We supply handling stations to machine builders, who put them beside their own machine tools. We need a six-axis industrial robot arm on a pedestal, with a tool changer and a gripper, to run from our existing control cabinet.

1. Volume: 500 a year.
2. Payload: 6 kg at the tool face, gripper included, with its centre of gravity up to 50 mm ahead of the face and 50 mm off its axis.
3. Reach: at least 1,200 mm from the vertical axis to the wrist centre, over at least 300° of swing. The blind sector must be able to face other ways, in steps of 30° or less.
4. Speed: at least 120°/s on the three main axes and 300°/s on the wrist axes. Repeatability: ±0.1 mm.
5. Tool face: ISO 9409-1-40-4-M6.
6. Floor: four M20 sleeves on a 381 mm square; footprint within 550 mm square. The arm's foot stands 250 to 400 mm above the floor.
7. Mass: arm alone under 150 kg, for our hoist; complete under 400 kg.
8. A replacement arm must return to its place at the foot within 0.3 mm.
9. Supplies: 200 V, 1 kW on average; air at 6 bar through one 6 mm hose.
10. The gripper takes parts 32 to 36 mm wide, up to 1 kg. Tools change without hand tools. Loss of power or air must not drop the arm, tool or part.
11. Axis positions survive six months without supply.
12. The three main axes have mechanical end stops that hold full drive torque.
13. Dry indoor use; regreasing with the arm in place.
14. Factory cost: €16,000 without cabinet.

# The design

**Loads at full stretch**

The payload weighs 6 × 9.81 = 59 N. With the tool face 100 mm beyond the wrist centre, it acts 150 mm beyond it. I number the axes J1 to J6 from the floor up.

The links are 150 mm forward to J2, 600 mm to J3, then 100 mm up and 615 mm along to J5. Reach is 150 + 600 + √(100² + 615²) = 1,373 mm. About J2 the payload gives 59 × 1.373 = 81 N m. With the estimated link masses the total is about 385 N m, so the links weigh far more on J2 than the payload does. Each kilogram at the elbow costs 5.9 N m. That, and the 1 kW average, decide for aluminium in the castings beyond J2.

**One arm beside the turret**

The lower arm could be a fork round the turret, but a fork needs a second bearing in line, and its other leg has to pass outside the J2 motor. A single arm on the left hangs on the J2 reducer's own bearings. The forearm stays in the plane of J1, about 70 mm from those bearings. Some 36 kg there makes 25 N m, against a bearing rating of 1,666 N m.

The J3 motor could sit at the shoulder and push the elbow through a rod. That saves 3.6 × 9.81 × 0.6 = 21 N m of the 385, but adds a rod and its bearings and limits the elbow's swing. The motor goes on the elbow.

**Main axes**

J1 to J3 use bought cycloidal reducers with built-in main bearings.

- J1: about 50 kg m² at full stretch, brought to 150°/s in 0.2 s, needs 655 N m, besides the motor rotor's own share. The drive gives 1,150 N m at peak. The bearings see about 470 N m of tilt at rest and are rated 1,764 N m.
- J2: needs 385 N m to hold; the reducer is rated 412 N m, 1,029 N m at peak. This is the thinnest margin in the arm.
- J3: needs about 120 N m; rated 167 N m.

A J1 motor on the axis would push the harness outside, where it must wrap through 300°. I set the motor 98 mm aside, with a 20-tooth pinion on a 78-tooth gear, and run the harness up a fixed pipe of 39 mm bore. The total ratio is 32.5 × 78/20 = 127, so 150°/s needs 3,170 rpm from a 4,000 rpm motor.

**A hollow forearm and a short wrist**

J4 needs about 10 N m with the wrist bent and has 85 N m. Two spur stages of 49.3 to 1 turn a hollow spindle with a 28 mm bore for cables and air. Its crossed roller bearing takes 80 N m of tilt: 2 × 80/0.065 = 2.5 kN, against 16.7 kN.

Driving J5 from the elbow would need a shaft through that bore. Motor and gearbox lie in the forearm instead and add only about 8 N m at J3. A pinion, idler and wheel carry the drive 135 mm to J5, which needs about 10 N m and has 24 N m. J6 needs 59 × 0.05 = 3 N m; a strain wave set gives 12 N m, and an 8.36 kN crossed roller bearing carries the flange.

**Play without ground gears**

The cost aim rules out grinding the teeth. At J5, an eccentric idler pin and an eccentric pinion sleeve close the meshes at assembly. At J4, the last pair is nitrided without a quench and cut with 0.05 mm of play. The first pair has 0.12 mm, divided by 7.5. Together they give 3.8 minutes of arc, or ±0.056 mm at the flange with the wrist square. At J1, 0.16 mm on a 78 mm radius, divided by 32.5, gives about ±0.045 mm at reach.

**Castings, plate and bar at 500 a year**

A lower arm milled from solid would start as a block of about 758 × 176 × 84 mm, or 30 kg of aluminium. Die casting would load its tool on only 500 pieces a year. I use A356 sand castings for the lower arm, elbow housing, gear cover, forearm and wrist body. Base and turret are cast iron, since their mass lies near J1. All have 1.1° of draft on the main walls and 2.5 mm of stock on most machined faces.

The other covers are bent DC01 steel or aluminium plate. Hub caps, flange and retainers are turned. The gears are hobbed 16MnCr5, except the nitrided 31CrMoV9 pair.

**A pedestal from plate**

A cast pedestal needs another large pattern, while 400 kg leaves room for simple plate. The floor plate and four walls are 19.05 mm S235, under a top plate faced to 31.25 mm after welding. A separate 25 mm adapter plate carries the foot's threads and dowels, so the precise holes are made on a flat plate and not on the weldment. Its sixteen M16 threads stand on one circle, so the foot can turn in steps of 22.5°. Sixteen dowel holes stand on another, as two would place a new arm at only two of the sixteen headings.

J2's peak torque, plus about 1.1 kN of inertia force at 0.78 m above the floor, tips the pedestal with about 1.9 kN m. I take 2 kN m: across a diagonal that is 2,000/0.539 = 3.7 kN on one anchor.

**Stops that can be replaced**

J1's 1,150 N m lands on a post at 128 mm radius with 9 kN. The post's neck sees about 150 MPa, in S355. The 42CrMo4 stop pins see up to about 250 MPa in their noses and carry polyurethane caps. Each pin slides in and is held by a set screw. Once its cap is cut off, it can be drawn by a thread in its nose.

**Cables, air and memory**

Each motor's cables run unbroken from the base panel, except J6's, which cross J5 through a flat-cable cassette. J1 twists 0.7 m of harness by 170° each way and J4 twists 0.65 m by 190°. That is at most 292° a metre, for cables rated 360°.

Two valves in the base feed the changer and gripper. Springs lock the one and close the other. Four D cells back up the encoders: about 12 Ah at 1 mA is 12,000 hours.

**Assembly and service**

The pedestal is welded, faced and anchored. Base, J1 reducer and turret go on as one unit, then the J2 drive and the lower arm. Forearm and wrist are built on the bench, closed into the elbow housing and bolted to the lower arm. The harness is clipped with J1 and J4 at mid-range, and the covers follow.

J1 to J4 have grease nipples and outlets, J5 and J6 flush plugs. The J2 and J3 outlets lie under hub caps held by one screw each.

**Check against the brief**

- Payload: static torques are met on all axes, though at J2 412 against 385 N m leaves only 7% on estimated masses. The links must be weighed and the sum redone before release; above 412 N m, they must get lighter or J2 a larger reducer.
- Reach 1,373 mm, swing 340°, steps of 22.5°: met.
- Speeds of 150, 160 and 170°/s, and 400, 400 and 520°/s: met by ratio and motor speed.
- Repeatability: to be tested. Approached from opposite sides, the play of J1 and J4 alone can reach ±0.1 mm. That leaves nothing for the reducers, so the manual makes it a rule that programs bring the arm to its working points from one side, and the test does the same.
- Tool face: met, for tools that centre in the 25 mm recess or on the 50 mm rim. Our own adapter is 60 mm across, as the counterbores for its screws reach out to 51 mm; a flange of that size would turn away tools that centre on the outside.
- Floor: met, with a 482.6 mm square plate and the foot at 329 mm.
- Mass: about 327 kg complete, met by estimate. The arm's 136 kg is only 9% under 150 kg, so the first one has to go on the scales; if it is too heavy, the iron base must lose metal.
- Replacement: 0.1 mm of play at the dowels and 0.05 mm in the holes of either arm make about 0.2 mm, met at every heading. The two dowels are pressed into the pair of holes for the heading that is chosen. Before a later turn they are drawn with a pin puller, as they can stand in the foot's way.
- Supplies: 200 V and the air hose are met; 1 kW average is to be tested.
- Gripper: 28 to 40 mm between pads, met. At a friction of 0.3 it holds 2 × 80 × 0.3 = 48 N against 10 N at rest. J1's start at full stretch adds 13 × 1.63 = 21 N. A brake stop of several axes at once is still to be worked out; if it takes more than 48 N, the pads must be shaped to the part or the gripper needs stronger springs.
- Tool change without hand tools: met, as air frees the changer.
- Loss of supply: met for arm and tool. The J2 brake holds 8 × 121 = 968 N m against 385 N m; springs hold the tool, and the part at rest.
- Memory: met by calculation, but the cells must be changed with the cabinet on. The drives must be locked off meanwhile and the encoders stay supplied; whether the cabinet can do that has to be checked. If it can't, the backup board must carry the encoders through the change, and the model has nothing for that.
- Stops: met in post and pins; the castings behind them are to be tested. They stop a slow overrun. A crash at full speed bends a pin or J1's post.
- Dry indoor use and regreasing in place: met.
- Volume: met by the choice of processes.
- Cost: not costed. All parts, machining and assembly must be priced and added up before release. Sand castings, plate, unground teeth and bought reducers serve it.

Two limits stay with the user. Software must keep the arm off its pedestal, and the tool's side ears off the forearm's fork.

I haven't yet settled the cell change for the cabinet, the links' true weight, the grip in a brake stop and the cost, and these hold up the release.

design.py (build123d, millimetres) builds the pieces and their assembly, and ends with product, the parts list, where each made piece names the folder of its shop programs. Its other words: bodies: what moves as one, the first standing still; joins: how the copies of a body hold; joints: a tree, each at 0 in the pose drawn; couples: gears, screws, belts and cables; cables: drawn only; order: each copy with the way it comes from, and how far; show: about six seconds of the product at work; stands: false if it is held, hung or bolted down; mounted: what a wall, door or bench holds; yearly: how many are made in a year; spec: the ratings, loads, sizes and flows of such a product; drives: what moves each axis; tools: tool points with their payload; tolerances: datums, sizes and fits that matter, by piece. Part 1 of 5:

FILE: design.py
"""Six-axis handling arm, 6 kg class, on a welded pedestal, with tool changer and gripper."""

import math
from functools import cache
from itertools import accumulate

from build123d import *


# ---- Axes and pose
SHOULDER = (150, 450)  # J2, forward of J1 and above the robot's foot
ARM_LENGTH, ELBOW_OFFSET, FOREARM_LENGTH, FLANGE_FACE = 600, 100, 615, 100
ARM_LEAN, FOREARM_DIP, WRIST_LIFT, TOOL_ROLL = -22.3, 21, 56, -3

# ---- Shop standards
DRAFT = 1.1  # on all sand-cast walls
STOCK = 2.5  # on cast faces that are machined
LEAD_IN, SPOT_FACE = 0.5, 2
RING_LEAD, SEAL_LEAD = (2.5, 20), (1, 30)  # length and angle of the lead-in of a bore, for the reducers' O-rings and for the other seals
DOWEL_PLAY = 0.03  # an oversize reamer, in the piece that slides over the pins
PITCH = {3: 0.5, 4: 0.7, 5: 0.8, 6: 1, 8: 1.25, 10: 1.5, 12: 1.75, 16: 2, 20: 2.5}
TAP_DRILL = {3: 2.5, 4: 3.3, 5: 4.2, 6: 5, 8: 6.8, 10: 8.5, 12: 10.2, 16: 14, 20: 17.5}
CLEARANCE = {3: 3.4, 4: 4.5, 5: 5.5, 6: 6.6, 8: 9, 10: 11, 12: 13.5, 16: 17.5, 20: 22}
COUNTERBORE = {3: 6.5, 4: 8, 5: 9.5, 6: 11, 8: 14, 10: 18, 12: 20, 16: 26}
CAP_HEAD = {3: (5.5, 2.5), 4: (7, 3), 5: (8.5, 4), 6: (10, 5), 8: (13, 6), 10: (16, 8), 12: (18, 10), 16: (24, 14), 20: (30, 17)}  # head, key
SUNK_HEAD = 2.24  # ISO 10642 head, in diameters


def polar(radius, angle, centre=(0, 0)):
    return (centre[0] + radius * math.cos(math.radians(angle)), centre[1] + radius * math.sin(math.radians(angle)))


def bolt_circle(diameter, count, first=0, centre=(0, 0)):
    return [polar(diameter / 2, first + 360 * k / count, centre) for k in range(count)]


def corners(u, v, centre=(0, 0)):
    return [(centre[0] + a * u, centre[1] + b * v) for a, b in ((1, 1), (-1, 1), (-1, -1), (1, -1))]


def narrowed(length):
    """What the draft takes off a wall over that length."""
    return length * math.tan(math.radians(DRAFT))


def both_sides(points):
    """A closed outline from the half that lies above its first axis."""
    return [*points, *((p[0], -p[1], *p[2:]) for p in reversed(points) if p[1])]


def upright(points):
    """The same outline with its two axes swapped."""
    return [(p[1], p[0], *p[2:]) for p in points]


def bearing_to(a, b):
    return math.degrees(math.atan2(b[1] - a[1], b[0] - a[0]))


def meshing(turn, teeth, mate_teeth, towards):
    """How far the mate of a gear is turned so that a gap meets its tooth."""
    return (towards + 180 - (180 - (towards - turn) * teeth) / mate_teeth) % (360 / mate_teeth)


# ---- P-clips: a large one for the whole harness in the base, smaller ones for the trunk up the arm and for the leads of J1 and J2, and one for the wrist's leads
CLIP_BAND, CLIP_LINER, CLIP_WIDTH, CLIP_LEGS = 0.8, 1.5, 12, 1.8
HARNESS, TRUNK, WRIST_LEADS = dict(bundle=32, reach=22, wrap=309), dict(bundle=22, reach=16, wrap=301), dict(bundle=15, reach=14.5, wrap=289)


def clip_height(clip):
    return clip["bundle"] / 2 + CLIP_LINER + CLIP_BAND


# ---- Pedestal
PLATE_SIDE, FLOOR_PLATE = 482.6, 19.05
TOP_STOCK, TOP_PLATE = 31.75, 31.25  # faced after welding
COLUMN_HEIGHT, COLUMN_LENGTH, COLUMN_WIDTH, COLUMN_WALL = 254, 431.8, 304.8, 19.05
WEB_WIDTH = COLUMN_WIDTH - 2 * COLUMN_WALL
ADAPTER_SIDE, ADAPTER_STOCK, ADAPTER_PLATE = 457.2, 25.4, 25  # faced on both sides
ANCHORS = corners(190.5, 190.5)
VENT = 16  # lets the welded box breathe
PLATE_BREAK, PLATE_CORNER = 1, 2  # the open edges of the plates are chamfered, and their corners cut
WASHER, SPRING_WASHER = 3, 4
ANCHOR_LENGTH = 80
FLOOR = ANCHOR_LENGTH - SPRING_WASHER - WASHER - FLOOR_PLATE  # the plate's underside, above the anchor screws' tips
COLUMN_FOOT = FLOOR + FLOOR_PLATE
COLUMN_TOP = COLUMN_FOOT + COLUMN_HEIGHT
PEDESTAL_HEIGHT = COLUMN_TOP + TOP_PLATE + ADAPTER_PLATE

# ---- Base: z from the robot's foot
FOOT_SIDE, FOOT_HEIGHT, FOOT_CORNER, FOOT_PITCH, FOOT_SEAT = 310, 15, 14, 260, 10
FOOT_HOLES = corners(FOOT_PITCH / 2, FOOT_PITCH / 2)
ADAPTER_HOLES = bolt_circle(FOOT_PITCH * math.sqrt(2), 16)
FOOT_DOWELS, FOOT_DOWEL, FOOT_DOWEL_OUT, FOOT_DOWEL_PLAY = [(-138, 100), (138, -100)], (10, 20), 7.5, 0.1  # a robot that is changed finds its place again
ADAPTER_DOWELS = bolt_circle(2 * math.hypot(*FOOT_DOWELS[0]), 16, bearing_to((0, 0), FOOT_DOWELS[0]))  # a pair for each heading of the foot
LIFTING_HOLES = corners(100, 138)  # for M10 eye bolts
RELIEF_WIDTH, RELIEF_DEPTH = 172, 4.5
DRUM, DRUM_HEIGHT, DRUM_WALL, DECK = 286, 215, 7, 197  # DECK: underside of the drum's top
BOX_FACE, BOX_WIDTH, BOX_HEIGHT = 155, 210, 211
WINDOW_WIDTH, WINDOW_LOW, WINDOW_HIGH = 172, 24, 192
PIPE_HOLE, DRAINS, DRAIN = 84, bolt_circle(204, 12, 15), 7.5  # a key reaches the J1 case's screws through the drains
PANEL, PANEL_WIDTH, PANEL_LOW, PANEL_HIGH = 2.66, 202, 5, 208
PANEL_FACE = BOX_FACE + PANEL
PANEL_SCREWS = [(y, z) for y in (-92, 0, 92) for z in (15, 200)]
CONNECTORS, CONNECTOR_SIZE, CONNECTOR_CUTOUT = [(-48, 135), (-48, 66)], (71, 44, 34), (50, 28)
CONNECTOR_HOLES = corners(30.5, 17)
CONNECTOR_POLES, CONNECTOR_FLOOR, CONTACT_LENGTH = [(u, v) for u in range(-18, 19, 6) for v in (-8, 0, 8)], 12, 12
CODING_KEY, POWER_CODING, SIGNAL_CODING = 4, -12, 12  # a rib in each housing lets in only its own plug, one way round
BATTERY, BATTERY_CASE, BATTERY_DEPTH, CELL, CELL_LENGTH = (48, 101.5), 74, 65, 33.2, 61
CELLS, CELL_BAY = corners(17.7, 17.7, BATTERY), 34.4  # for the largest IEC 60086 R20
CASE_RIM, CELL_TOP, CELL_SPRING, LID_POST = 2, 5, 6, 8  # the springs, 14 long when free, lift the cells out to the fingers
BATTERY_SCREWS = [(BATTERY[0], BATTERY[1] + v) for v in (-43, 43)]
LID_SCREWS = [(BATTERY[0], BATTERY[1] + v) for v in (-31, 31)]
LID, LID_SIZE, LID_CORNER, LID_HEIGHT, LID_POCKET, LID_WALL = (50, BATTERY[1]), (100, 107), 13, 11, 8, 3
BOARD, BOARD_SIZE, BOARD_THICKNESS, STANDOFF = (0, 174), (130, 30), 1.6, 10
BOARD_FACE = PANEL_FACE - STANDOFF - BOARD_THICKNESS
BOARD_HOLES, BOARD_PLUGS = corners(60, 10), (45, -10)  # plugs: battery and encoders
AIR_INLET, INLET_HOLE, INLET_DEPTH = (-48, 100.5), 12.5, 22
EARTH, EARTH_SEAT, EARTH_SPOT, TERMINAL, TERMINAL_REACH = (48, 35), 144, 20, 0.8, 17.8  # a lug of the base behind the panel
VALVES, VALVE_BLOCK, VALVE_EAR, VALVE_SCREWS = (-2, 100), (22, 56, 40), 3, [(0, -32), (0, 32)]  # on two standoffs between connectors and battery
VALVE_PORTS, VALVE_STUB = dict(inlet=20, grip=6, unlock=-7, plug=-20), (10, 6)
BASE_CLIP = (100, 220)  # radius and angle; it holds the harness under the deck, well away from the pipe
BASE_CLIP_SCREW = polar(BASE_CLIP[0] - HARNESS["reach"], BASE_CLIP[1])
POST_RADIUS, POST_DEPTH, POST_WIDTH, POST_HEIGHT, POST_FOOT, POST_SEAT = 126, 19.05, 14, 60, (112, 11), DRUM_HEIGHT
POST_ROOT, POST_NECK = 44, 43  # the post widens from that height down
POST_SCREWS = [(POST_RADIUS, y) for y in (-34, 34)]
POST_DOWELS, POST_DOWEL, POST_DOWEL_SUNK = [(POST_RADIUS, y) for y in (-48, 48)], (8, 20), 9.5  # they take the blow
POST_RECESS, POST_RECESS_DEPTH = [(-8.5, 13, 6), (8.5, 13, 6), (0, 64, 2.6)], 2
J1_OUTLET, OUTLET_WAY, OUTLET_THREAD = (-82, 204.5), 5, 8  # old grease leaves the J1 reducer below, through the deck: x of the port and level

# ---- J1: hollow cycloidal reducer of the 50C class, centre gear and pinion
J1_SEAT, J1_CARRIER, J1_CASE, J1_CASE_LOW, J1_CASE_TOP = 212, 176, 225, 218.5, 264.5
J1_SPIGOT, J1_SPIGOT_LENGTH, J1_RATIO = 182, 10, 32.5
J1_RING_LEVEL = J1_CASE_TOP + J1_SPIGOT_LENGTH / 2
J1_CARRIER_HOLES, J1_CASE_HOLES = bolt_circle(130, 9), bolt_circle(204, 12, 15)
PIPE, PIPE_BORE, PIPE_PILOT, PIPE_FLANGE, PIPE_HOLES = 45, 39, 47, (76, 5), bolt_circle(62, 3, 20)
CENTRE_GEAR_LEVEL, CENTRE_GEAR_SUNK, CENTRE_GEAR_HOLES = 294, 6, bolt_circle(97, 6)
CENTRE_GEAR = dict(module=2, teeth=78, start=0, end=12, shift=0)
J1_PINION = dict(module=2, teeth=20, start=0, end=14, shift=0)
J1_MOTOR = (0, -CENTRE_GEAR["module"] * (CENTRE_GEAR["teeth"] + J1_PINION["teeth"]) / 2)
J1_PINION_LEVEL, CENTRE_BEARING_LEVEL = 293, 307

# ---- Bearings and seals: bore, outside, width
CENTRE_BEARING, PIPE_SEAL = (55, 72, 9), (PIPE, 55, 4)
J4_BEARING, LAY_BEARING = (50, 80, 13), (10, 26, 8)
J4_FRONT_SEAL, J4_REAR_SEAL = (55, 63, 5), (38, 48, 4)
J5_GEAR_BEARING, J5_CABLE_BEARING, IDLER_BEARING, J5_PINION_BEARING = (45, 58, 7), (35, 47, 7), (30, 47, 9), (16, 22, 12)
J5_SEAL, J6_BEARING = (40, 50, 4), (30, 55, 10)
J5_SHIM = (41, 47, 0.5)  # picked at assembly to take out the end play, so that both outer rings of J5 lie on their shoulders
NIP = 0.15  # a crossed roller bearing stands out of its seat, so that its retainer clamps it
O_RING, CAP_RING = 3, 2  # cords
PORT, PORT_RING, PORT_RECESS = 3, (6, 1.5), (9, 1.15)  # the air ports of the tool; their O-rings and recesses, which the hubs' grease ports have too
SPIGOT_PLAY = 0.08  # of the reducers in their registers


def journal(bearing):
    return bearing[0] + 0.01  # k5


def housed(bearing):
    return bearing[1] - (0.02 if bearing[1] > 40 else 0.01)  # N7


def sliding(bearing):
    return bearing[1] + 0.01  # H7, where the bearing comes in on its shaft


def behind(seal):
    return seal[1] - 4  # the bore of the shoulder that a seal is pressed against, from the side of the grease


# ---- Servo motors: side, spigot and its length, bolt circle, screw, screw seat, shaft and its length, key width and length
LARGE = dict(side=133, spigot=110, lip=6, circle=145, screw=8, seat=14, shaft=19, out=31, key=6, key_length=14, end_screw=6)
MEDIUM = dict(side=94.5, spigot=80, lip=3, circle=100, screw=6, seat=9, shaft=14, out=21, key=5, key_length=12, end_screw=5)
SMALL = dict(side=56, spigot=40, lip=2.5, circle=65, screw=3, seat=6, shaft=8, out=15.5, key=2, key_length=10, end_screw=3)
TINY = SMALL | dict(side=40, spigot=30, circle=46)  # J6's; the cassette's plugs pass beside it
J1_MOTOR_BODY, J2_MOTOR_BODY, MEDIUM_BODY, SMALL_BODY = 187, 162, 133, 80
END_THREAD, INPUT_REACH, INPUT_SUNK = 14, {2: 56, 3: 47, 5: 24.5}, 7  # a screw draws the input gears of J2 and J3 onto their shafts


def motor_holes(motor, centre=(0, 0)):
    return bolt_circle(motor["circle"], 4, 45, centre)


# ---- Turret: z from the robot's foot, y to the left
TABLE, TABLE_LOW, TABLE_TOP = 252, 284, 325
RIM, RIM_LOW, RIM_TOP = 282, 277, 286
TABLE_TAIL = both_sides([(-40, 119), (-99, 94), (-124, 50)])
TAIL_PAD, TAIL_PAD_LEVELS = both_sides([(-115, 52), (-143, 46)]), (305, 321)
MOTOR_PAD, MOTOR_PAD_EDGE = upright(both_sides([(0, 70), (-154, 67), (-165, 56)])), -30
GEAR_ROOM, GEAR_ROOF, GEAR_BOSS, PINION_ROOM, PINION_FLOOR = 172, 314, 84, 58, 287
CENTRE_RELIEF, CENTRE_RELIEF_LEVEL, PIPE_SEAL_LEVEL = 64, CENTRE_BEARING_LEVEL + CENTRE_BEARING[2] + 0.5, 322
BARREL, UPRIGHT_WIDTH, BOWL_RIM, BOWL_FLOOR, BOWL = 203, 53, 7.5, 20, 174
UPRIGHT = [(38, 300), (38, 400), (51, 472), (150, 450), (237, 398), (169, RIM_LOW + 3), (100, RIM_LOW + 3), (100, 300)]
BOWL_FOOT = [(48, 326, 6), (48, 400), (60, 440), (226, 397), (172, 303, 8), (140, 303, 8), (126, 326, 8)]
BACK_STOP, BACK_STOP_SPAN = 405, (8, 33)  # a faced step on the rib meets the lower arm's pin just past the back end of J2, before the arm reaches the harness
RIB, RIB_START = [(-94, 321), (-58, 356), (4, 356), (BACK_STOP_SPAN[0], 372), (BACK_STOP_SPAN[0], BACK_STOP + STOCK), (45, BACK_STOP + STOCK), (45, 321)], 37
GUSSET, GUSSET_SPAN = [(0, 321), (0, 385), (-28, 325), (-28, 321)], (38, 47)
J2_MOTOR_FACE, J2_FACE, J2_BOSS = 27, 58, 198
J1_GREASE = [(-74, 18), (22, 74)]  # inlet and vent
J2_GREASE = polar(75, -90, SHOULDER)  # the inlet; the outlet is in the lower arm
TURRET_CLIP, CLIP_SEAT, CLIP_SEAT_END = (-27, 45), 354, 2  # on the rib
TURRET_CLIP_SCREW = (TURRET_CLIP[0] + TRUNK["reach"], TURRET_CLIP[1])
MOTOR_CLIP, UPRIGHT_BACK = 392, BOWL_FOOT[0][0] - UPRIGHT[0][0]  # its level on the upright's back, and the wall there
DOG, DOG_SEAT = polar(128, 10), 280.5  # meets the stop post just past both ends of J1
FORWARD_STOP, FORWARD_SEAT, FORWARD_BOSS = (132.5, 317), 55, 36  # meets the lower arm's pad just past the forward end of J2

# ---- Cycloidal reducers of the 40E and 20E classes; levels from the case's seat. Grease that has passed the discs leaves by a port in the output
J2_REDUCER = dict(flange=192, thick=25, spigot=160, deep=10, step=160, step_end=36, output=135, face=42, case_screw=8, sunk=9,
                  case_holes=bolt_circle(175, 16, 11.25), screw=12, holes=bolt_circle(84, 8), outlet=polar(48, 112.5), ratio=121, bore=34, motor=LARGE)
J3_REDUCER = dict(flange=147, thick=19.5, spigot=124, deep=10, step=123, step_end=33, output=105, face=37, case_screw=6, sunk=6.5,
                  case_holes=bolt_circle(135, 12, 15), screw=10, holes=bolt_circle(58, 6), outlet=polar(35, 90), ratio=121, bore=28, motor=MEDIUM)

# ---- Lower arm: z from J2 along the arm, x forward
ARM_INNER, ARM_PARTING, ARM_OUTER = 76.5, 130, 141
LOWER_HUB, UPPER_HUB = 176, 140
ARM_EDGE = [(88, 0), (87, 50), (72, 143), (60, 215), (60, 490), (65, 540), (70, ARM_LENGTH)]
LOWER_HUB_FACE, UPPER_HUB_FACE = 96, 102
ARM_RAMPS = (53, 106, 480, 520)
COLLAR, COLLAR_FACE, COLLAR_BORE, FLANGE_ROOM = 175, 84.5, 163, 198
POCKET_FLOOR = 122
SIDE_POCKET = [(49, 178, 4), (49, 462, 4), (6, 322, 60)]
LOWER_POCKET = upright(both_sides([(148, 20, 14), (190, 36, 30), (300, 0, 5)]))
UPPER_POCKET = upright(both_sides([(346, 0, 5), (468, 39, 12), (484, 24, 10)]))
ARM_PAD, ARM_PAD_FACE = [(-46, 107, 10), (46, 107, 10), (46, 148, 10), (-46, 148, 13)], 60
J2_PIN, J3_PIN, J3_PIN_BOSS, J3_PIN_SEAT = (-30, 134), (0, ARM_LENGTH - 92), 28, 88
SPARE_BOSS, SPARE_BOSS_SIZE = polar(92, -128, (0, ARM_LENGTH)), 24  # for a stop that shortens J3; it carries no pin here
UPPER_HUB_FACED = 130
SHOULDER_CAP, ELBOW_CAP, CAP_HEIGHT, CAP_SPIGOT = (123, 112), (92, 82), 8, 7  # outside, spigot
HUB_FLOOR = 122  # under the hub screws
HUB_BOSS, CAP_SCREW = 18, 5  # a flush screw in the middle holds each cap, whose room breathes through its hole as it is pushed home
CHANNEL = [(135, 142), (175, 131), (475, 131), (515, 142)]  # cable way under the guard
CHANNEL_WIDTH = 40
GUARD, GUARD_WIDTH, GUARD_SPAN, GUARD_FLARE, GUARD_ANGLE, GUARD_GAP, GUARD_BEND = 2.66, 82, (202, 446), 61, 29, 5, 4
GUARD_SCREWS = [(x, z) for x in (-32, 32) for z in (240, 408)]
ARM_CLIPS = [(12, 151), (12, 497)]  # under the guard's flares
ARM_CLIP_SCREWS = [(x + TRUNK["reach"], z) for x, z in ARM_CLIPS]
# Stops: a polyurethane cap is bonded on the nose. They hold a drive's peak torque; in a crash at speed the soft nose bends and spares the casting.
# The shank slides in and a set screw holds it by a groove, so a bent pin is drawn by the thread in its nose with the axis in place
BUFFER, ELBOW_BUFFER = dict(nose=16, outside=28, length=19), dict(nose=12, outside=20, length=16.5)  # the elbow's is shorter by 2.5, so that it passes over the plate
BUFFER_END = 2
STOP_PIN, SHOULDER_PIN, ELBOW_PIN = dict(shank=24, deep=22, lock=13, cap=BUFFER), dict(shank=20, deep=52, lock=31, cap=BUFFER), dict(shank=16, deep=42, lock=25, cap=ELBOW_BUFFER)
PIN_PLAY, PIN_GROOVE, PULLING_THREAD, LOCK_SCREW, LOCK_THREAD, LOCK_MOUTH = 0.02, (6.5, 1.5), (6, 8), (6, 10), 12, 9

# ---- Elbow housing: from J3, x along the forearm, z up
J4_AXIS = (0, ELBOW_OFFSET)
ELBOW_PARTING, J3_FACE, J3_MOTOR_FACE, ELBOW_HUB = 40, 68, 35, 152
CASE_BACK, J4_MOTOR_FACE, CASE_FLOOR, CASE_FRONT, COVER_FRONT = 82, 87, 101, 149, 154
ELBOW_PLATE = [(-75, 0), (-77, 77, 5), (21, 77, 8), (21, 186, 4), (CASE_FRONT + STOCK, 186), (CASE_FRONT + STOCK, 12), (84, -33, 10), (39, -65)]
GEAR_CASE = [(40, 12), (40, 186), (-36, 184.4), (-55, 176), (-117, 174.5), (-125, 166), (-125, 152), (-136, 146), (-136, 44), (-96, 14.8)]
TOP_PAD, TOP_PAD_SIDE = [(40, 180), (40, 197), (-28, 195.5), (-28, 190), (-36, 184.4), (-36, 180)], 28  # it is cast up to the parting, and its left flank is milled
SIDE_PAD, SIDE_PAD_FACE = [(91, 54), (CASE_FRONT + STOCK, 54), (CASE_FRONT + STOCK, 163), (91, 163)], 75
SIDE_PAD_SLOPE = [(SIDE_PAD_FACE, 130), (SIDE_PAD_FACE - 2, 147), (J3_FACE, SIDE_PAD[2][1])]
GEAR_CAVITY = [(68.5, 65, 12), (68.5, 135, 12), (36, 171, 12), (-38, 171, 12), (-124, 122, 12), (-124, 49, 12), (-92, 25, 12), (40, 24, 12)]
GEAR_COVER = [(75, 56), (75, 140), (41, 183), (-42, 183), (-136, 130), (-136, 44), (-96, 14), (67, 12.5), (68, 46)]
COVER_SCREWS = [(58, 18.5), (-15, 19), (-111, 33), (-130, 85), (-100, 143), (-40, 177), (37, 177), (61, 149.5)]
COVER_DOWELS = [(22, 18.5), (-70, 160)]
COVER_BACK, COVER_BOSS, COVER_INSIDE, COVER_INSET = 133, 102, 139, 3  # it is thick where it stands in the gear room
J3_GREASE = polar(57, -90)  # the inlet, in an ear of the motor's pad; the outlet is in the lower arm
J4_GREASE = [(-12, 155), (-12, 45)]
STOP_LUG, STOP_LUG_FACE = [polar(r, a) for r, a in ((82, -5), (105, -5), (105, 26.5), (82, 26.5))], 84
HOOD, HOOD_BEND, HOOD_REACH = 1.9, 2, -28
HOOD_SIDE = [(38, 77), (38, 171), (-17, 171), (-77, 106), (-77, 77)]
HOOD_SCREWS, HOOD_THREAD = [(30, 118), (30, 160)], 8  # drilled through, to hold the casting on the mill
ELBOW_CLIP = (95, -3)  # under the gear case
ELBOW_CLIP_SCREW = (ELBOW_CLIP[0], ELBOW_CLIP[1] - TRUNK["reach"])
CASE_CLIP = (26, 135)  # on the gear case's back, where the trunk branches
# A bent strip holds the trunk where it crosses the lower arm's plane, in the one sector that the arm never sweeps
GUIDE, GUIDE_BEND, GUIDE_SPAN, GUIDE_STEPS, GUIDE_REACH = 4.76, 5, (26, 54), (24, 58, 160), 66  # its z, its y at heel, web and tip, and its reach before the cover
GUIDE_SCREWS, GUIDE_CLIPS = [(y, sum(GUIDE_SPAN) / 2) for y in (30, 42)], [(y, 48) for y in (88, 150)]
GUIDE_CLIP_SCREWS = [(y, z - TRUNK["reach"]) for y, z in GUIDE_CLIPS]

# ---- J4: two spur stages and a hollow spindle in a crossed roller bearing
J4_MOTOR = (-78, 126.5)
J4_PINION = dict(module=1, teeth=14, start=31, end=42, shift=0.3)
LAY_WHEEL = dict(module=1, teeth=92, start=0, end=10, shift=-0.3)
LAY_PINION = dict(module=1.25, teeth=14, start=10, end=28, shift=0.3)
J4_WHEEL = dict(module=1.25, teeth=105, start=0, end=15, shift=-0.3)


def centre_distance(a, b):
    return a["module"] * (a["teeth"] + b["teeth"]) / 2


def third_corner(a, b, from_a, from_b):
    span = math.dist(a, b)
    return polar(from_a, bearing_to(a, b) + math.degrees(math.acos((from_a**2 + span**2 - from_b**2) / (2 * from_a * span))), a)


LAY_AXIS = third_corner(J4_AXIS, J4_MOTOR, centre_distance(J4_WHEEL, LAY_PINION), centre_distance(J4_PINION, LAY_WHEEL))
J4_PINION_LEVEL, LAY_LEVEL, LAY_WHEEL_LEVEL, J4_WHEEL_LEVEL = 90, CASE_FLOOR - LAY_BEARING[2], 121, 104.5
SPINDLE_LEVEL, SPINDLE_BORE, SPINDLE_FLANGE, SPINDLE_SEAT = 81, 28, 94, 44
ROOT, ROOT_RECESS, ROOT_BORE, ROOT_HOLES = 155, 13, 73, bolt_circle(82.5, 12, 15)
REAR_SEAL_LEVEL, FRONT_SEAL_LEVEL, SEAL_BOSS, SEAL_BOSS_FACE = 86, 155.5, 70, 157  # the boss of the cover stands in the forearm's root
FLANGE_BACK, ROOT_SUNK = SEAL_BOSS_FACE + 1, 5
LOCKNUT = (42, 58, 8)  # DIN 70852 M42 x 1.5
NUT_ROOM, NUT_ROOM_FLOOR, J4_BEARING_LEVEL = 62, 94, 135.5
J4_RETAINER, J4_RETAINER_BORE, J4_RETAINER_HOLES = 101, 72, bolt_circle(90, 12, 15)

# ---- Forearm: x from J3 along J4
TUBE, TUBE_WALL, TUBE_END = 100, 7, 470
GEAR_CHEEK = both_sides([(393, 40), (464, 53), (590, 53), (637, 45), (657, 34, 12), (662, 22, 12)])
CABLE_CHEEK, CABLE_NOSE = both_sides([(352, 45.5), (497, 45.5), (FOREARM_LENGTH, 36)]), 72
GEAR_FACE, CABLE_FACE, SIDE_COVER = -71.5, 77.5, 4.76
WEDGE, WEDGE_HEIGHT = (319, -35), 74
CABLE_CHAMFER = ((352, 64), (384, 82))
BRIDGE_SPAN, BRIDGE_WIDTH = (464, 530), 42
SLOT_END, SLOT_SIDES, SLOT_CORNER = 518, (-44, 51), 10
MOTOR_ROOM, GEARBOX_FACE = both_sides([(386, 35, 8), (511, 35, 8)]), -28  # motor and gearbox tilt out through it as one
CABLE_POCKET, CABLE_FLOOR = both_sides([(490, 34), (FOREARM_LENGTH, 26.5)]), 62
GEAR_FLOOR, GEAR_PLANE, J5_SEAL_LEVEL = -57.5, -59, -45.5
AIR_OUTLET, AIR_SEAT, AIR_WAY, AIR_BUSH = (548, 69.5), -39, 11, 8  # the tool's two air tubes leave by a bush under the cheek
# The J6 leads cross J5 as flat cables that wind and unwind in a cassette
CASSETTE, CASSETTE_HUB, CASSETTE_LEVELS, CASSETTE_TAIL, CASSETTE_SEAT = 51, 18, (64.5, 77), (572, 26), 60.5
CASSETTE_SCREWS = [(582, z) for z in (-19, 19)]
GEAR_COVER_SCREWS = both_sides([(404, 28), (470, 43), (580, 44), (651, 27.5)])
CABLE_COVER_START, CABLE_COVER_SCREWS = 380, both_sides([(392, 39.5), (492, 39.5), (570, 34), (FOREARM_LENGTH + 22, 21.5)])

# ---- J5: right-angle gearbox, pinion, idler and wheel
J5_PINION = dict(module=1.25, teeth=18, start=0, end=11, shift=0)
IDLER = dict(module=1.25, teeth=69, start=0, end=10, shift=0)
J5_WHEEL = dict(module=1.25, teeth=60, start=0, end=10, shift=0)
J5_AXIS = (FOREARM_LENGTH, 0)
IDLER_AXIS = (FOREARM_LENGTH - centre_distance(IDLER, J5_WHEEL), 0)
J5_PINION_AXIS = (IDLER_AXIS[0] - centre_distance(IDLER, J5_PINION), 0)
GEARBOX_RATIO, GEARBOX_INPUT, GEARBOX_HOLES, GEARBOX_SUNK = 15, 36, corners(8.5, 19), 4.5  # a key passes the idler to all four screws
GEARBOX_SEAT, GEARBOX_SPIGOT, GEARBOX_CLEARANCE = 50, 4, 4.8
GEARBOX_SIDE, GEARBOX_CLIP = 26, (-19, -20)  # a mounting hole in its free side takes the clip of the wrist's leads
GEARBOX_CLIP_SCREW = (GEARBOX_CLIP[0], GEARBOX_CLIP[1] + WRIST_LEADS["reach"])
# The idler's pin and the pinion's sleeve are eccentric: they are turned until their meshes have no play, the idler first, and then clamped.
# The pinion follows the idler and then closes its own mesh, so the sleeve's seat lies towards the idler and its whole throw goes that way.
# The gearbox shifts with the sleeve in coarse holes that stand round that seat, and its screws are tightened last
ECCENTRIC, IDLER_SEAT, IDLER_SEAT_DEPTH, SLEEVE_SEAT = 0.2, 20, 4, 30
IDLER_HOLE, SLEEVE_HOLE = (IDLER_AXIS[0], ECCENTRIC), (J5_PINION_AXIS[0] + ECCENTRIC, 0)
SLEEVE_SCREW, SLEEVE_SCREW_SUNK = (SLEEVE_HOLE[0], -39), 26  # from below
J5_GREASE = [("+Z", (J5_PINION_AXIS[0], -64.5), 28), ("-Z", (555, -64.5), 14)]  # side, place and length of the holes
GEAR_POCKETS = [(J5_PINION_AXIS, 54), (IDLER_AXIS, 93), (J5_AXIS, 81)]
J5_WHEEL_HOLES, TRUNNION_HOLES, TRUNNION_BORE = bolt_circle(27, 6), bolt_circle(24.5, 4, 45), 14

# ---- Wrist: x from J5 along J6
WRIST_WIDTH, WRIST_LOW, WRIST_HIGH, WRIST_CORNER = 84, -51, 44, 4
WRIST_BACK, WRIST_FRONT, PLATE_FRONT, HOUSING_FRONT, BOSS_FRONT, WRIST_BOSS = -70, 38, 51, 79, 88, 83
WRIST_COVER = 6.35
WRIST_ROOM = [(-30, -40, 8), (34, -40, 8), (34, 33, 8), (-30, 33, 8)]
WRIST_SCREWS, WRIST_DOWELS = [(-35, 37), (35, 37), (35, -44), (-35, -44)], [(-36, 20), (18, -45.5)]
GEAR_SEAT, TRUNNION_BOSS, TRUNNION_BOSS_FACE, TRUNNION_SEAT = -39, 48, 49, 46
# Strain wave component set, size 17, 50 to 1
SPLINE, SPLINE_WIDTH, SPLINE_SEAT, SPLINE_HOLES, WAVE_RATIO = 60, 6.5, 54, bolt_circle(54, 12, 15), 50
CUP, CUP_DEPTH, CUP_BOSS, CUP_BORE, CUP_HOLES, CUP_ROOM = 43.18, 21.4, 3.6, 10, bolt_circle(19, 6), 46
J6_BEARING_LEVEL = BOSS_FRONT - J6_BEARING[2]
RETAINER, RETAINER_BORE, RETAINER_THICKNESS, RETAINER_HOLES = 72, 51, 3.5, bolt_circle(63, 8, 22.5)
J6_GREASE = [("+Y", WRIST_HIGH), ("-Y", WRIST_LOW)]  # above and below
J6_GREASE_LEVEL = 68
BOSS_FACE = BOSS_FRONT - NIP
# ISO 9409-1-40-4-M6
FLANGE, FLANGE_RECESS, FLANGE_HOLES, FLANGE_DOWEL = 50, 25, bolt_circle(40, 4, 45), (0, 20)

# ---- Tool: z from the flange's face
ADAPTER_TOP, EAR_TOP, MASTER_TOP, CHANGER_TOP, GRIPPER_FOOT, GRIPPER_TOP, FINGER_TIP = 12, 22, 40, 63, 76, 127, 172
CHANGER, CHANGER_CORNER, MASTER_HOLES = 50, 9, [polar(20.5, a) for a in (-15, 15, 165, 195)]
EAR_PLATE = both_sides([(-47, 9, 6), (-24, 25, 6), (24, 25, 6), (47, 9, 6)])
EAR_PORTS = [(-38, 0), (38, 0)]
TOOL_HOLES, GRIPPER_HOLES = corners(16, 19), [(-15, 0), (15, 0)]
# The adapter's pilot and one dowel pass the ear plate into the changer; the gripper's adapter has two dowels in each face, for a hole and a slot
PILOT, PILOT_TOP, PILOT_DOWEL = 20, EAR_TOP + 3, (0, -20)
CHANGER_DOWELS, GRIPPER_DOWELS = [(0, -19), (0, 19)], [(-24, 0), (24, 0)]
TOOL_DOWEL, TOOL_DOWEL_SUNK = 4, 5.5
GRIPPER, JAW_OUTSIDE, JAW_SIZE, JAW_STROKE = (58, 27), 22, (10, 20, 16), 6
FINGER, FINGER_ROOT, FINGER_REBATE, FINGER_STEP = (10, 30), 131, 1, 2
FINGER_SCREWS = [(y, GRIPPER_TOP + 10) for y in (-5, 5)]
FINGER_PAD = (28, 26, 1)

# ---- Where the links stand
BASE = Pos(0, 0, PEDESTAL_HEIGHT)
ARM = BASE * Pos(SHOULDER[0], 0, SHOULDER[1]) * Rot(0, ARM_LEAN, 0)
ELBOW = ARM * Pos(0, 0, ARM_LENGTH) * Rot(0, FOREARM_DIP - ARM_LEAN, 0)
FOREARM = ELBOW * Pos(0, 0, ELBOW_OFFSET)
WRIST = FOREARM * Pos(FOREARM_LENGTH, 0, 0) * Rot(0, -WRIST_LIFT, 0)
TOOL = WRIST * Location(Plane((FLANGE_FACE, 0, 0), x_dir=(0, 1, 0), z_dir=(1, 0, 0))) * Rot(0, 0, TOOL_ROLL)


# ======== Sketches and features that many pieces share
# A place on a face is a level along one axis and a point in the two others: (y, z), (x, z) or (x, y).
SKETCH_SIDE = {"X": "+X", "Y": "-Y", "Z": "+Z"}


def direction(way):
    return Vector(*((1 if way[0] == "+" else -1) * (axis == way[1]) for axis in "XYZ"))


def position(axis, level, at):
    return Vector(*at[:"XYZ".index(axis)], level, *at["XYZ".index(axis):2])


def spot(way, level, at=(0, 0)):
    """A place whose z points out of a face that looks that way."""
    return Location(Plane(position(way[1], level, at), x_dir=(0, 1, 0) if way[1] == "X" else (1, 0, 0), z_dir=direction(way)))


def spots(way, level, points):
    return [spot(way, level, at) for at in points]


def outline(points):
    """A polygon; a third number rounds its corner."""
    with BuildSketch() as sketch:
        with BuildLine():
            Polyline(*(p[:2] for p in points), close=True)
        make_face()
        for p in points:
            if len(p) > 2:
                fillet(sketch.vertices().sort_by_distance((*p[:2], 0))[0], p[2])
    return sketch.face()


def disc(diameter, at=(0, 0)):
    with BuildSketch() as sketch:
        with Locations(at):
            Circle(diameter / 2)
    return sketch.face()


def rectangle(width, height, at=(0, 0), radius=0, bevel=0):
    with BuildSketch() as sketch:
        with Locations(at):
            Rectangle(width, height)
        if radius:
            fillet(sketch.vertices(), radius)
        if bevel:
            chamfer(sketch.vertices(), bevel)
    return sketch.face()


def slot(length, width, at=(0, 0)):
    with BuildSketch() as sketch:
        with Locations(at):
            SlotOverall(length, width)
    return sketch.face()


def merged(*faces, within=None):
    with BuildSketch() as sketch:
        for face in faces:
            add(face)
        if within:
            add(within, mode=Mode.INTERSECT)
    return sketch.face()


def pad(face, axis, start, end, draft=0, mode=Mode.ADD):
    """Extrudes a sketch from one level to another; with draft it narrows on the way."""
    placed = face.moved(spot(SKETCH_SIDE[axis], start))
    towards = direction("+" + axis) * math.copysign(1, end - start)
    extrude(placed if placed.normal_at().dot(towards) > 0 else -placed, amount=abs(end - start), taper=draft, mode=mode)


def pocket(face, axis, start, end, draft=0):
    pad(face, axis, start, end, draft, Mode.SUBTRACT)


def cut(tool, places):
    with Locations(*places):
        add(tool, mode=Mode.SUBTRACT)


def turned(profile):
    """A solid about z from its half section of (diameter, z) corners; a third number chamfers its corner, at 45 degrees to the axis or at a fourth."""
    with BuildPart() as part:
        with BuildSketch(Plane.XZ):
            with BuildLine():
                Polyline(*((d / 2, z) for d, z in chamfered(profile)), close=True)
            make_face()
        revolve(axis=Axis.Z)
    return part.part


def chamfered(profile):
    points = []
    for before, p, after in zip(profile[-1:] + profile[:-1], profile, profile[1:] + profile[:1]):
        for q in (before, after) if len(p) > 2 else ():
            leg = p[2] / math.tan(math.radians(p[3])) if len(p) > 3 and q[0] == p[0] else p[2]
            share = leg / math.hypot((q[0] - p[0]) / 2, q[1] - p[1])
            points.append((p[0] + (q[0] - p[0]) * share, p[1] + (q[1] - p[1]) * share))
        points += [p] * (len(p) == 2)
    return points


def drill_point(diameter, depth):
    return [(diameter, -depth), (0, -depth - diameter / 2 / math.tan(math.radians(59)))]


def tapped(size, depth):
    """A blind thread, drilled three pitches deeper."""
    return turned([(0, 0), (size, 0), (size, -depth), (TAP_DRILL[size], -depth), *drill_point(TAP_DRILL[size], depth + 3 * PITCH[size])])


def through(diameter, length):
    return turned([(0, 0), (diameter, 0), (diameter, -length), (0, -length)])


def reamed(diameter, depth):
    """A blind hole for a pin, drilled 2 deeper than it is reamed."""
    return turned([(0, 0), (diameter + 2 * LEAD_IN, 0), (diameter, -LEAD_IN), (diameter, -depth), (ream_drill(diameter), -depth), *drill_point(ream_drill(diameter), depth + 2)])


def ream_drill(diameter):
    return round(diameter, 1) - (0.2 if diameter < 13 else 0.5)


def counterbored(size, length, sunk, hole=None):
    hole = hole or CLEARANCE[size]
    return turned([(0, 0), (COUNTERBORE[size], 0), (COUNTERBORE[size], -sunk), (hole, -sunk), (hole, -length), (0, -length)])


def countersunk(size, length):
    head, hole = SUNK_HEAD * size, CLEARANCE[size]
    return turned([(0, 0), (head, 0), (hole, (hole - head) / 2), (hole, -length), (0, -length)])


def seat(diameter, depth):
    """A bore with a lead-in and a flat floor."""
    return turned([(0, 0), (diameter + 2 * LEAD_IN, 0), (diameter, -LEAD_IN), (diameter, -depth), (0, -depth)])


def seal_seat(diameter, depth, lead=SEAL_LEAD, boss=0):
    """A bore with the flatter lead-in that rubber needs; a boss may stay in its middle."""
    length, angle = lead
    return turned([(boss, 0), (diameter + 2 * length * math.tan(math.radians(angle)), 0), (diameter, -length), (diameter, -depth), (boss, -depth)])


def o_ring_groove(spigot, level, cord=O_RING):
    """Floor and both flanks; it squeezes the cord by a fifth."""
    return spigot - 1.6 * cord, level - 0.68 * cord, level + 0.68 * cord


def cut_groove(floor, start, end):
    add(ring(floor, floor + 10, start, end), mode=Mode.SUBTRACT)


def port(diameter, length):
    """A way for air or grease, with the recess for its O-ring."""
    recess, depth = PORT_RECESS
    return turned([(0, 0), (recess, 0), (recess, -depth), (diameter, -depth), (diameter, -length), (0, -length)])


def hub_keyway(bore, width, start, end):
    """DIN 6885 keyway along z, on the +x side of a bore."""
    pocket(rectangle(keyway_reach(bore, width), width, (keyway_reach(bore, width) / 2, 0)), "Z", start, end)


def keyway_reach(bore, width):
    return round(key_floor(bore, width) + key_height(width) + 0.3, 1)


LOW_KEYS = {12: (6, 3.9)}  # DIN 6885-3, for a thin hub: height, and depth in the shaft


def key_height(width):
    return LOW_KEYS[width][0] if width in LOW_KEYS else width


def key_floor(shaft, width):
    return shaft / 2 - (LOW_KEYS[width][1] if width in LOW_KEYS else 0.6 * width)


def shaft_keyway(shaft, width, length, middle):
    pocket(keyway_outline(width, length, middle), "X", key_floor(shaft, width), shaft / 2 + 1)


def keyway_outline(width, length, middle):
    return slot(length, width).rotate(Axis.Z, 90).moved(Pos(0, middle))


def key_place(shaft, width, middle):
    return spot("+X", key_floor(shaft, width), (0, middle)) * Rot(0, 0, 90)


PRESSURE_ANGLE = 20


def backlash(gear):
    """What is taken off a tooth by the hob. The flanks aren't ground, so a pair's play covers growth and run-out from hardening, and the error of its centres."""
    if gear in (CENTRE_GEAR, J1_PINION):
        return 0.08
    if gear in (J4_PINION, LAY_WHEEL):
        return 0.06
    if gear in (LAY_PINION, J4_WHEEL):
        return 0.025  # this pair's play reaches the forearm undivided: it is nitrided, without a quench
    return 0.05  # the eccentrics of J5 take out what is left


def tip_diameter(gear):
    return gear["module"] * (gear["teeth"] + 2 + 2 * gear["shift"])


def cut_teeth(gear):
    """Cuts the involute gaps into a blank about z; a tooth stands on +x."""
    m, z, angle = gear["module"], gear["teeth"], math.radians(PRESSURE_ANGLE)
    pitch, root, tip = m * z / 2, m * (z / 2 - 1.25 + gear["shift"]), tip_diameter(gear) / 2 + 0.2
    base = pitch * math.cos(angle)
    involute = lambda a: math.tan(a) - a
    half_tooth = (m * (math.pi / 2 + 2 * gear["shift"] * math.tan(angle)) - backlash(gear)) / (2 * pitch) + involute(angle)
    half_gap = lambda r: math.degrees(math.pi / z - half_tooth + involute(math.acos(min(base / r, 1))))
    foot = max(base, root)
    radii = [foot + (tip - foot) * share for share in (0, 0.15, 0.4, 0.7, 1)]
    with BuildSketch() as gap:
        with BuildLine():
            flanks = [[polar(r, side * half_gap(r)) for r in radii] for side in (1, -1)]
            for flank in flanks:
                Spline(*flank)
            ThreePointArc(flanks[0][-1], (tip, 0), flanks[1][-1])
            Polyline(flanks[0][0], *(polar(root, side * half_gap(foot)) for side in (1, -1) if root < foot), flanks[1][0])
        make_face()
    gaps = [gap.face().moved(Pos(0, 0, gear["start"]) * Rot(0, 0, 360 * (k + 0.5) / z)) for k in range(z)]
    extrude(gaps, amount=gear["end"] - gear["start"], dir=(0, 0, 1), mode=Mode.SUBTRACT)


def flat_plate(face, thickness, *holes):
    """A piece cut from plate; holes: pairs of a tool and its points."""
    with BuildPart() as plate:
        pad(face, "Z", 0, thickness)
        for tool, points in holes:
            cut(tool, spots("+Z", thickness, points))
    return plate.part


# A drilled dot on each side of every joint; a pair stands in line at the axis's zero, where its encoder is mastered
ZERO_DOT = (2, 0.6)
ZERO_MARKS = {
    "Stop post": [("+Z", POST_DEPTH, (0, POST_HEIGHT - 4))],
    "Turret": [("-X", -RIM / 2, (0, (RIM_LOW + RIM_TOP) / 2)), ("+Z", SHOULDER[1] + (BARREL + 1) / 2 - narrowed(48), (SHOULDER[0], 48))],
    "Lower arm": [("-Y", ARM_PAD_FACE, (0, 113)), ("-X", narrowed(ARM_PARTING - 108) - UPPER_HUB / 2, (108, ARM_LENGTH))],
    "Elbow housing": [("-X", narrowed(62 - ELBOW_PARTING) - ELBOW_HUB / 2, (62, 0))],
    "Gear cover": [("+X", COVER_FRONT, (0, ELBOW_OFFSET + TUBE / 2 + 5))],
    "Forearm": [("+Z", TUBE / 2, (ROOT + 15, 0)), ("+X", FOREARM_LENGTH + CABLE_NOSE / 2 - narrowed(56), (56, 0))],
    "Motor plate": [("+X", WRIST_WIDTH / 2, (0, (WRIST_FRONT + PLATE_FRONT) / 2))],
    "Bearing retainer": [("+Z", RETAINER_THICKNESS, (0, 3 - RETAINER / 2))],
    "Tool flange": [("-Y", -FLANGE / 2, (0, -4))],  # across from the dowel, where the rim is thin
}


def cut_zero_marks(name):
    cut(turned([(0, 1), (ZERO_DOT[0], 1), *drill_point(*ZERO_DOT)]), [spot(*mark) for mark in ZERO_MARKS[name]])


# ======== Pedestal
def dressed_plate(side, thickness, *holes):
    """A square plate whose edges are broken on both faces."""
    with BuildPart() as plate:
        pad(rectangle(side, side, bevel=PLATE_CORNER), "Z", 0, thickness)
        chamfer(plate.edges().filter_by(Plane.XY), PLATE_BREAK)
        for tool, points in holes:
            cut(tool, spots("+Z", thickness, points))
    return plate.part


def broken_hole(diameter, length):
    """A through hole whose mouth lies open."""
    return turned([(0, 0), (diameter + 2 * PLATE_BREAK, 0), (diameter, -PLATE_BREAK), (diameter, -length), (0, -length)])


def make_floor_plate():
    with BuildPart() as plate:
        add(dressed_plate(PLATE_SIDE, FLOOR_PLATE, (through(CLEARANCE[20], FLOOR_PLATE), ANCHORS)))
        cut(broken_hole(VENT, FLOOR_PLATE), [spot("-Z", 0)])
    return plate.part


def make_side_plate():
    """Its ends stand free; its long edges are welded."""
    with BuildPart() as plate:
        pad(rectangle(COLUMN_LENGTH, COLUMN_HEIGHT), "Z", 0, COLUMN_WALL)
        chamfer(plate.edges().filter_by(Axis.Y), PLATE_BREAK)
    return plate.part


def make_web():
    return flat_plate(rectangle(WEB_WIDTH, COLUMN_HEIGHT), COLUMN_WALL)


def make_top_plate():
    return dressed_plate(PLATE_SIDE, TOP_PLATE, (through(20, TOP_PLATE), ANCHORS))


def make_adapter_plate():
    return dressed_plate(ADAPTER_SIDE, ADAPTER_PLATE, (through(CLEARANCE[20], ADAPTER_PLATE), ANCHORS), (broken_hole(16, ADAPTER_PLATE), ADAPTER_HOLES),
                         (reamed(FOOT_DOWEL[0], FOOT_DOWEL[1] - FOOT_DOWEL_OUT + 0.5), ADAPTER_DOWELS))


# ======== Base
BOX_STOCK = BOX_FACE + 1.8 + narrowed(BOX_HEIGHT)


@cache
def base_skin():
    """The casting's outside, with its machining stock; it is drawn upward from the foot."""
    with BuildPart() as skin:
        pad(rectangle(BOX_STOCK, BOX_WIDTH, (BOX_STOCK / 2, 0)), "Z", -STOCK, BOX_HEIGHT, DRAFT)
        chamfer(skin.edges().group_by(Axis.Z)[-1].filter_by(Axis.X), 4)
        pad(rectangle(FOOT_SIDE, FOOT_SIDE, bevel=FOOT_CORNER), "Z", -STOCK, FOOT_HEIGHT, DRAFT)
        pad(disc(DRUM), "Z", -STOCK, DRUM_HEIGHT, DRAFT)
        pad(rectangle(POST_DEPTH + 3, POST_FOOT[0] + 3, (POST_RADIUS, 0), radius=3), "Z", BOX_HEIGHT, POST_SEAT + STOCK, 2)
    return skin.part


def base_window():
    return rectangle(WINDOW_WIDTH, WINDOW_HIGH - WINDOW_LOW, (0, (WINDOW_LOW + WINDOW_HIGH) / 2), radius=10)

@cache
def base_room():
    with BuildPart() as room:
        pad(disc(DRUM - 2 * DRUM_WALL), "Z", -STOCK, DECK, DRAFT)
        fillet(room.edges().group_by(Axis.Z)[-1], 8)
        pad(base_window(), "X", 60, BOX_STOCK)
        pocket(rectangle(14, 26, (EARTH[0], EARTH[1] - 6.5), radius=3), "X", EARTH_SEAT - 16, EARTH_SEAT + 2)
        pad(disc(PIPE_HOLE), "Z", DECK, DRUM_HEIGHT)
    return room.part


OUTLET_FACE = narrowed(J1_OUTLET[1] + STOCK) - DRUM / 2
OUTLET_PLACE, OUTLET_LENGTH = spot("-X", OUTLET_FACE, (0, J1_OUTLET[1])), J1_OUTLET[0] - OUTLET_FACE + 1


def make_base():
    with BuildPart() as base:
        add(base_skin())
        add(base_room(), mode=Mode.SUBTRACT)
        all_over = rectangle(2 * DRUM, 2 * DRUM)
        pocket(all_over, "Z", 0, -STOCK)
        pocket(merged(rectangle(2 * DRUM, RELIEF_WIDTH), rectangle(RELIEF_WIDTH, 2 * DRUM)), "Z", RELIEF_DEPTH, 0)
        pocket(all_over, "Z", POST_SEAT, POST_SEAT + STOCK)
        pocket(all_over, "X", BOX_FACE, BOX_STOCK)
        cut(seat(J1_CARRIER, DRUM_HEIGHT - J1_SEAT), [spot("+Z", DRUM_HEIGHT)])
        cut(counterbored(10, DRUM_HEIGHT - DECK, SPOT_FACE), spots("-Z", DECK, J1_CARRIER_HOLES))
        cut(through(5, J1_SEAT - DECK), [spot("+Z", J1_SEAT, BASE_CLIP_SCREW)])
        cut(through(DRAIN, DRUM_HEIGHT - DECK), spots("+Z", DRUM_HEIGHT, DRAINS))
        cut(counterbored(16, FOOT_HEIGHT, FOOT_HEIGHT - FOOT_SEAT), spots("+Z", FOOT_HEIGHT, FOOT_HOLES))
        cut(tapped(8, 11), spots("+Z", POST_SEAT, POST_SCREWS))
        cut(reamed(POST_DOWEL[0], POST_DOWEL_SUNK + 0.5), spots("+Z", POST_SEAT, POST_DOWELS))
        cut(seat(FOOT_DOWEL[0] + FOOT_DOWEL_PLAY, FOOT_DOWEL_OUT + 0.5), spots("-Z", 0, FOOT_DOWELS))
        cut(through(10, FOOT_HEIGHT), spots("-Z", 0, LIFTING_HOLES))
        cut(turned([(0, 1), (6, 1), (6, -OUTLET_THREAD), (OUTLET_WAY, -OUTLET_THREAD), *drill_point(OUTLET_WAY, OUTLET_LENGTH)]), [OUTLET_PLACE])
        cut(turned([(0, 1), (OUTLET_WAY, 1), *drill_point(OUTLET_WAY, J1_SEAT - J1_OUTLET[1])]), [spot("+Z", J1_SEAT, (J1_OUTLET[0], 0))])
        cut(tapped(5, 9), spots("+X", BOX_FACE, PANEL_SCREWS))
        pocket(disc(EARTH_SPOT, EARTH), "X", EARTH_SEAT, BOX_FACE)
        cut(tapped(5, 9), [spot("+X", EARTH_SEAT, EARTH)])
    return base.part


def shifted(points, by):
    return [(u + by[0], v + by[1]) for u, v in points]


CONNECTOR_SCREWS = [p for at in CONNECTORS for p in shifted(CONNECTOR_HOLES, at)]
STANDOFFS, CLINCH_HOLE = shifted(BOARD_HOLES, BOARD) + shifted(VALVE_SCREWS, VALVES), 4.2


def make_connector_panel():
    with BuildPart() as panel:
        pad(rectangle(PANEL_WIDTH, PANEL_HIGH - PANEL_LOW, (0, (PANEL_LOW + PANEL_HIGH) / 2), radius=4), "Z", 0, PANEL)
        for at in CONNECTORS:
            pocket(rectangle(*CONNECTOR_CUTOUT, at, radius=3), "Z", 0, PANEL)
        pocket(rectangle(BATTERY_CASE + 1, BATTERY_CASE + 1, BATTERY, radius=5), "Z", 0, PANEL)
        for diameter, points in ((CLEARANCE[5], PANEL_SCREWS), (CLEARANCE[4], CONNECTOR_SCREWS), (CLINCH_HOLE, STANDOFFS + BATTERY_SCREWS), (INLET_HOLE, [AIR_INLET])):
            cut(through(diameter, PANEL), spots("+Z", PANEL, points))
    return panel.part


def lid_pocket():
    width, height = (size / 2 - LID_WALL for size in LID_SIZE)
    corner = LID_CORNER - 1.5
    return outline([(u + LID[0], v + LID[1], 7) for u, v in both_sides([(-width, height - corner), (corner - width, height), (width - corner, height), (width, height - corner)])])


def make_battery_lid():
    with BuildPart() as lid:
        pad(rectangle(*LID_SIZE, LID, bevel=LID_CORNER), "Z", 0, LID_HEIGHT)
        pocket(lid_pocket(), "Z", 0, LID_POCKET)
        cut(countersunk(3, LID_HEIGHT), spots("+Z", LID_HEIGHT, LID_SCREWS))
    return lid.part


def make_backup_board():
    return flat_plate(rectangle(*BOARD_SIZE), BOARD_THICKNESS, (through(3.2, BOARD_THICKNESS), BOARD_HOLES))


def make_stop_post():
    """Cut lying down: y is its height, z runs outward from J1."""
    half, foot = POST_FOOT[0] / 2, POST_FOOT[1]
    with BuildPart() as post:
        pad(outline(upright(both_sides([(0, half), (foot, half, 2), (foot, POST_ROOT / 2, 4), (POST_NECK, POST_WIDTH / 2, 8), (POST_HEIGHT, POST_WIDTH / 2, 3)]))), "Z", 0, POST_DEPTH)
        cut(through(CLEARANCE[8], foot), spots("+Y", foot, [(y, POST_DEPTH / 2) for _, y in POST_SCREWS]))
        cut(through(POST_DOWEL[0] + DOWEL_PLAY, foot), spots("+Y", foot, [(y, POST_DEPTH / 2) for _, y in POST_DOWELS]))
        pocket(outline(POST_RECESS), "Z", POST_DEPTH, POST_DEPTH - POST_RECESS_DEPTH)
        cut_zero_marks("Stop post")
    return post.part


PIPE_LENGTH = TABLE_TOP + 3 - J1_SEAT
PIPE_PROFILE = [(PIPE_BORE, -PIPE_FLANGE[1], 1.5), (PIPE_FLANGE[0], -PIPE_FLANGE[1], LEAD_IN), (PIPE_FLANGE[0], 0), (PIPE_PILOT - 0.03, 0), (PIPE_PILOT - 0.03, 8, LEAD_IN), (PIPE, 8),
                (PIPE, PIPE_LENGTH, 1, 20), (PIPE_BORE, PIPE_LENGTH, 1)]


def make_cable_pipe():
    with BuildPart() as pipe:
        add(turned(PIPE_PROFILE))
        cut(through(CLEARANCE[5], PIPE_FLANGE[1]), spots("+Z", 0, PIPE_HOLES))
    return pipe.part


# ======== Turret
GEAR_PILOT, HUB_SHOULDER = 62, CENTRE_BEARING_LEVEL - CENTRE_GEAR_LEVEL
CENTRE_GEAR_PROFILE = [(48, -3, LEAD_IN), (GEAR_PILOT, -3, LEAD_IN), (GEAR_PILOT, 0), (tip_diameter(CENTRE_GEAR), 0), (tip_diameter(CENTRE_GEAR), CENTRE_GEAR["end"]),
                       (60, CENTRE_GEAR["end"]), (60, HUB_SHOULDER), (journal(CENTRE_BEARING), HUB_SHOULDER),
                       (journal(CENTRE_BEARING), HUB_SHOULDER + CENTRE_BEARING[2] - 0.5, LEAD_IN), (48, HUB_SHOULDER + CENTRE_BEARING[2] - 0.5, LEAD_IN)]
J1_PINION_LENGTH = 24
J1_PINION_PROFILE = [(LARGE["shaft"], 0, LEAD_IN), (tip_diameter(J1_PINION), 0), (tip_diameter(J1_PINION), J1_PINION["end"]), (32, J1_PINION["end"]),
                     (32, J1_PINION_LENGTH, LEAD_IN), (LARGE["shaft"], J1_PINION_LENGTH, LEAD_IN)]


def make_centre_gear():
    with BuildPart() as gear:
        add(turned(CENTRE_GEAR_PROFILE))
        cut(counterbored(6, CENTRE_GEAR["end"], CENTRE_GEAR_SUNK), spots("+Z", CENTRE_GEAR["end"], CENTRE_GEAR_HOLES))
        cut_teeth(CENTRE_GEAR)
    return gear.part


def make_j1_pinion():
    with BuildPart() as pinion:
        add(turned(J1_PINION_PROFILE))
        hub_keyway(LARGE["shaft"], LARGE["key"], 0, J1_PINION_LENGTH)
        cut_teeth(J1_PINION)
    return pinion.part


def layer(face, low, high):
    """A level slab of the turret; it is thickest at the parting, y = 0."""
    reach = RIM / 2 + 30
    with BuildPart() as slab:
        pad(face, "Z", low - 1, high + 1)
        pad(outline([(0, low), (reach, low + narrowed(reach)), (reach, high - narrowed(reach)), (0, high), (-reach, high - narrowed(reach)), (-reach, low + narrowed(reach))]),
            "X", -reach, reach, mode=Mode.INTERSECT)
    return slab.part


PAD_STOCK = TABLE_TOP + 2 + narrowed(-MOTOR_PAD[2][1])
NECK_STOCK = J1_CASE_TOP - STOCK - narrowed(J1_CASE / 2)


@cache
def turret_skin():
    """The casting's outside, with its machining stock; it is drawn along J2, both ways from y = 0."""
    with BuildPart() as skin:
        add(layer(merged(disc(TABLE), outline(TABLE_TAIL)), TABLE_LOW - 3, TABLE_TOP))
        add(layer(disc(RIM), RIM_LOW, RIM_TOP + 1))
        add(layer(disc(J1_CASE), NECK_STOCK, RIM_TOP))
        add(layer(outline(TAIL_PAD), *TAIL_PAD_LEVELS))
        add(layer(outline(MOTOR_PAD), TABLE_LOW - 2, TABLE_TOP))
        add(layer(merged(outline(MOTOR_PAD), within=motor_pad_top()), TABLE_LOW, PAD_STOCK))
        pad(merged(disc(BARREL + 1, SHOULDER), outline(UPRIGHT)), "Y", 0, UPRIGHT_WIDTH, DRAFT)
        pad(disc(J2_BOSS, SHOULDER), "Y", UPRIGHT_WIDTH, J2_FACE + STOCK, DRAFT)
        pad(outline(RIB), "Y", RIB_START, UPRIGHT_WIDTH, DRAFT)
        pad(disc(FORWARD_BOSS, FORWARD_STOP), "Y", UPRIGHT_WIDTH, FORWARD_SEAT + STOCK, 3)
        with BuildPart():
            pad(outline(GUSSET), "X", *GUSSET_SPAN)
            pad(rectangle(GUSSET_SPAN[1] - GUSSET_SPAN[0], 200, (sum(GUSSET_SPAN) / 2, TABLE_TOP)), "Y", 0, MOTOR_PAD_EDGE, 2, Mode.INTERSECT)
    return skin.part


@cache
def turret_gear_room():
    with BuildPart() as room:
        add(turned([(0, NECK_STOCK), (GEAR_ROOM, NECK_STOCK), (GEAR_ROOM, GEAR_ROOF, 3), (GEAR_BOSS, GEAR_ROOF, 2), (GEAR_BOSS, CENTRE_BEARING_LEVEL - 2),
                    (behind(PIPE_SEAL) - 2 * STOCK, CENTRE_BEARING_LEVEL - 2), (behind(PIPE_SEAL) - 2 * STOCK, PAD_STOCK), (0, PAD_STOCK)]))
        pad(disc(PINION_ROOM, J1_MOTOR), "Z", PINION_FLOOR, PAD_STOCK)
    return room.part


@cache
def turret_bowl():
    """The recess round the J2 motor, and the rough bore through the upright."""
    with BuildPart() as bowl:
        pad(merged(disc(BARREL - 2 * BOWL_RIM, SHOULDER), outline(BOWL_FOOT)), "Y", 0, BOWL_FLOOR)
        pad(disc(BOWL - 2 * STOCK, SHOULDER), "Y", BOWL_FLOOR, J2_MOTOR_FACE - STOCK)
        pad(disc(LARGE["spigot"] - 2 * STOCK, SHOULDER), "Y", BOWL_FLOOR, J2_FACE + STOCK)
    return bowl.part


MOTOR_CLIP_SEAT = Pos(UPRIGHT[0][0], 0, MOTOR_CLIP) * Rot(0, 0, -DRAFT) * spot("-X", 0)


def clip_screw(seat, clip=TRUNK):
    return seat * Pos(clip["reach"], 0, 0)


def motor_pad_top():
    return rectangle(200, 200, (0, MOTOR_PAD_EDGE - 100))
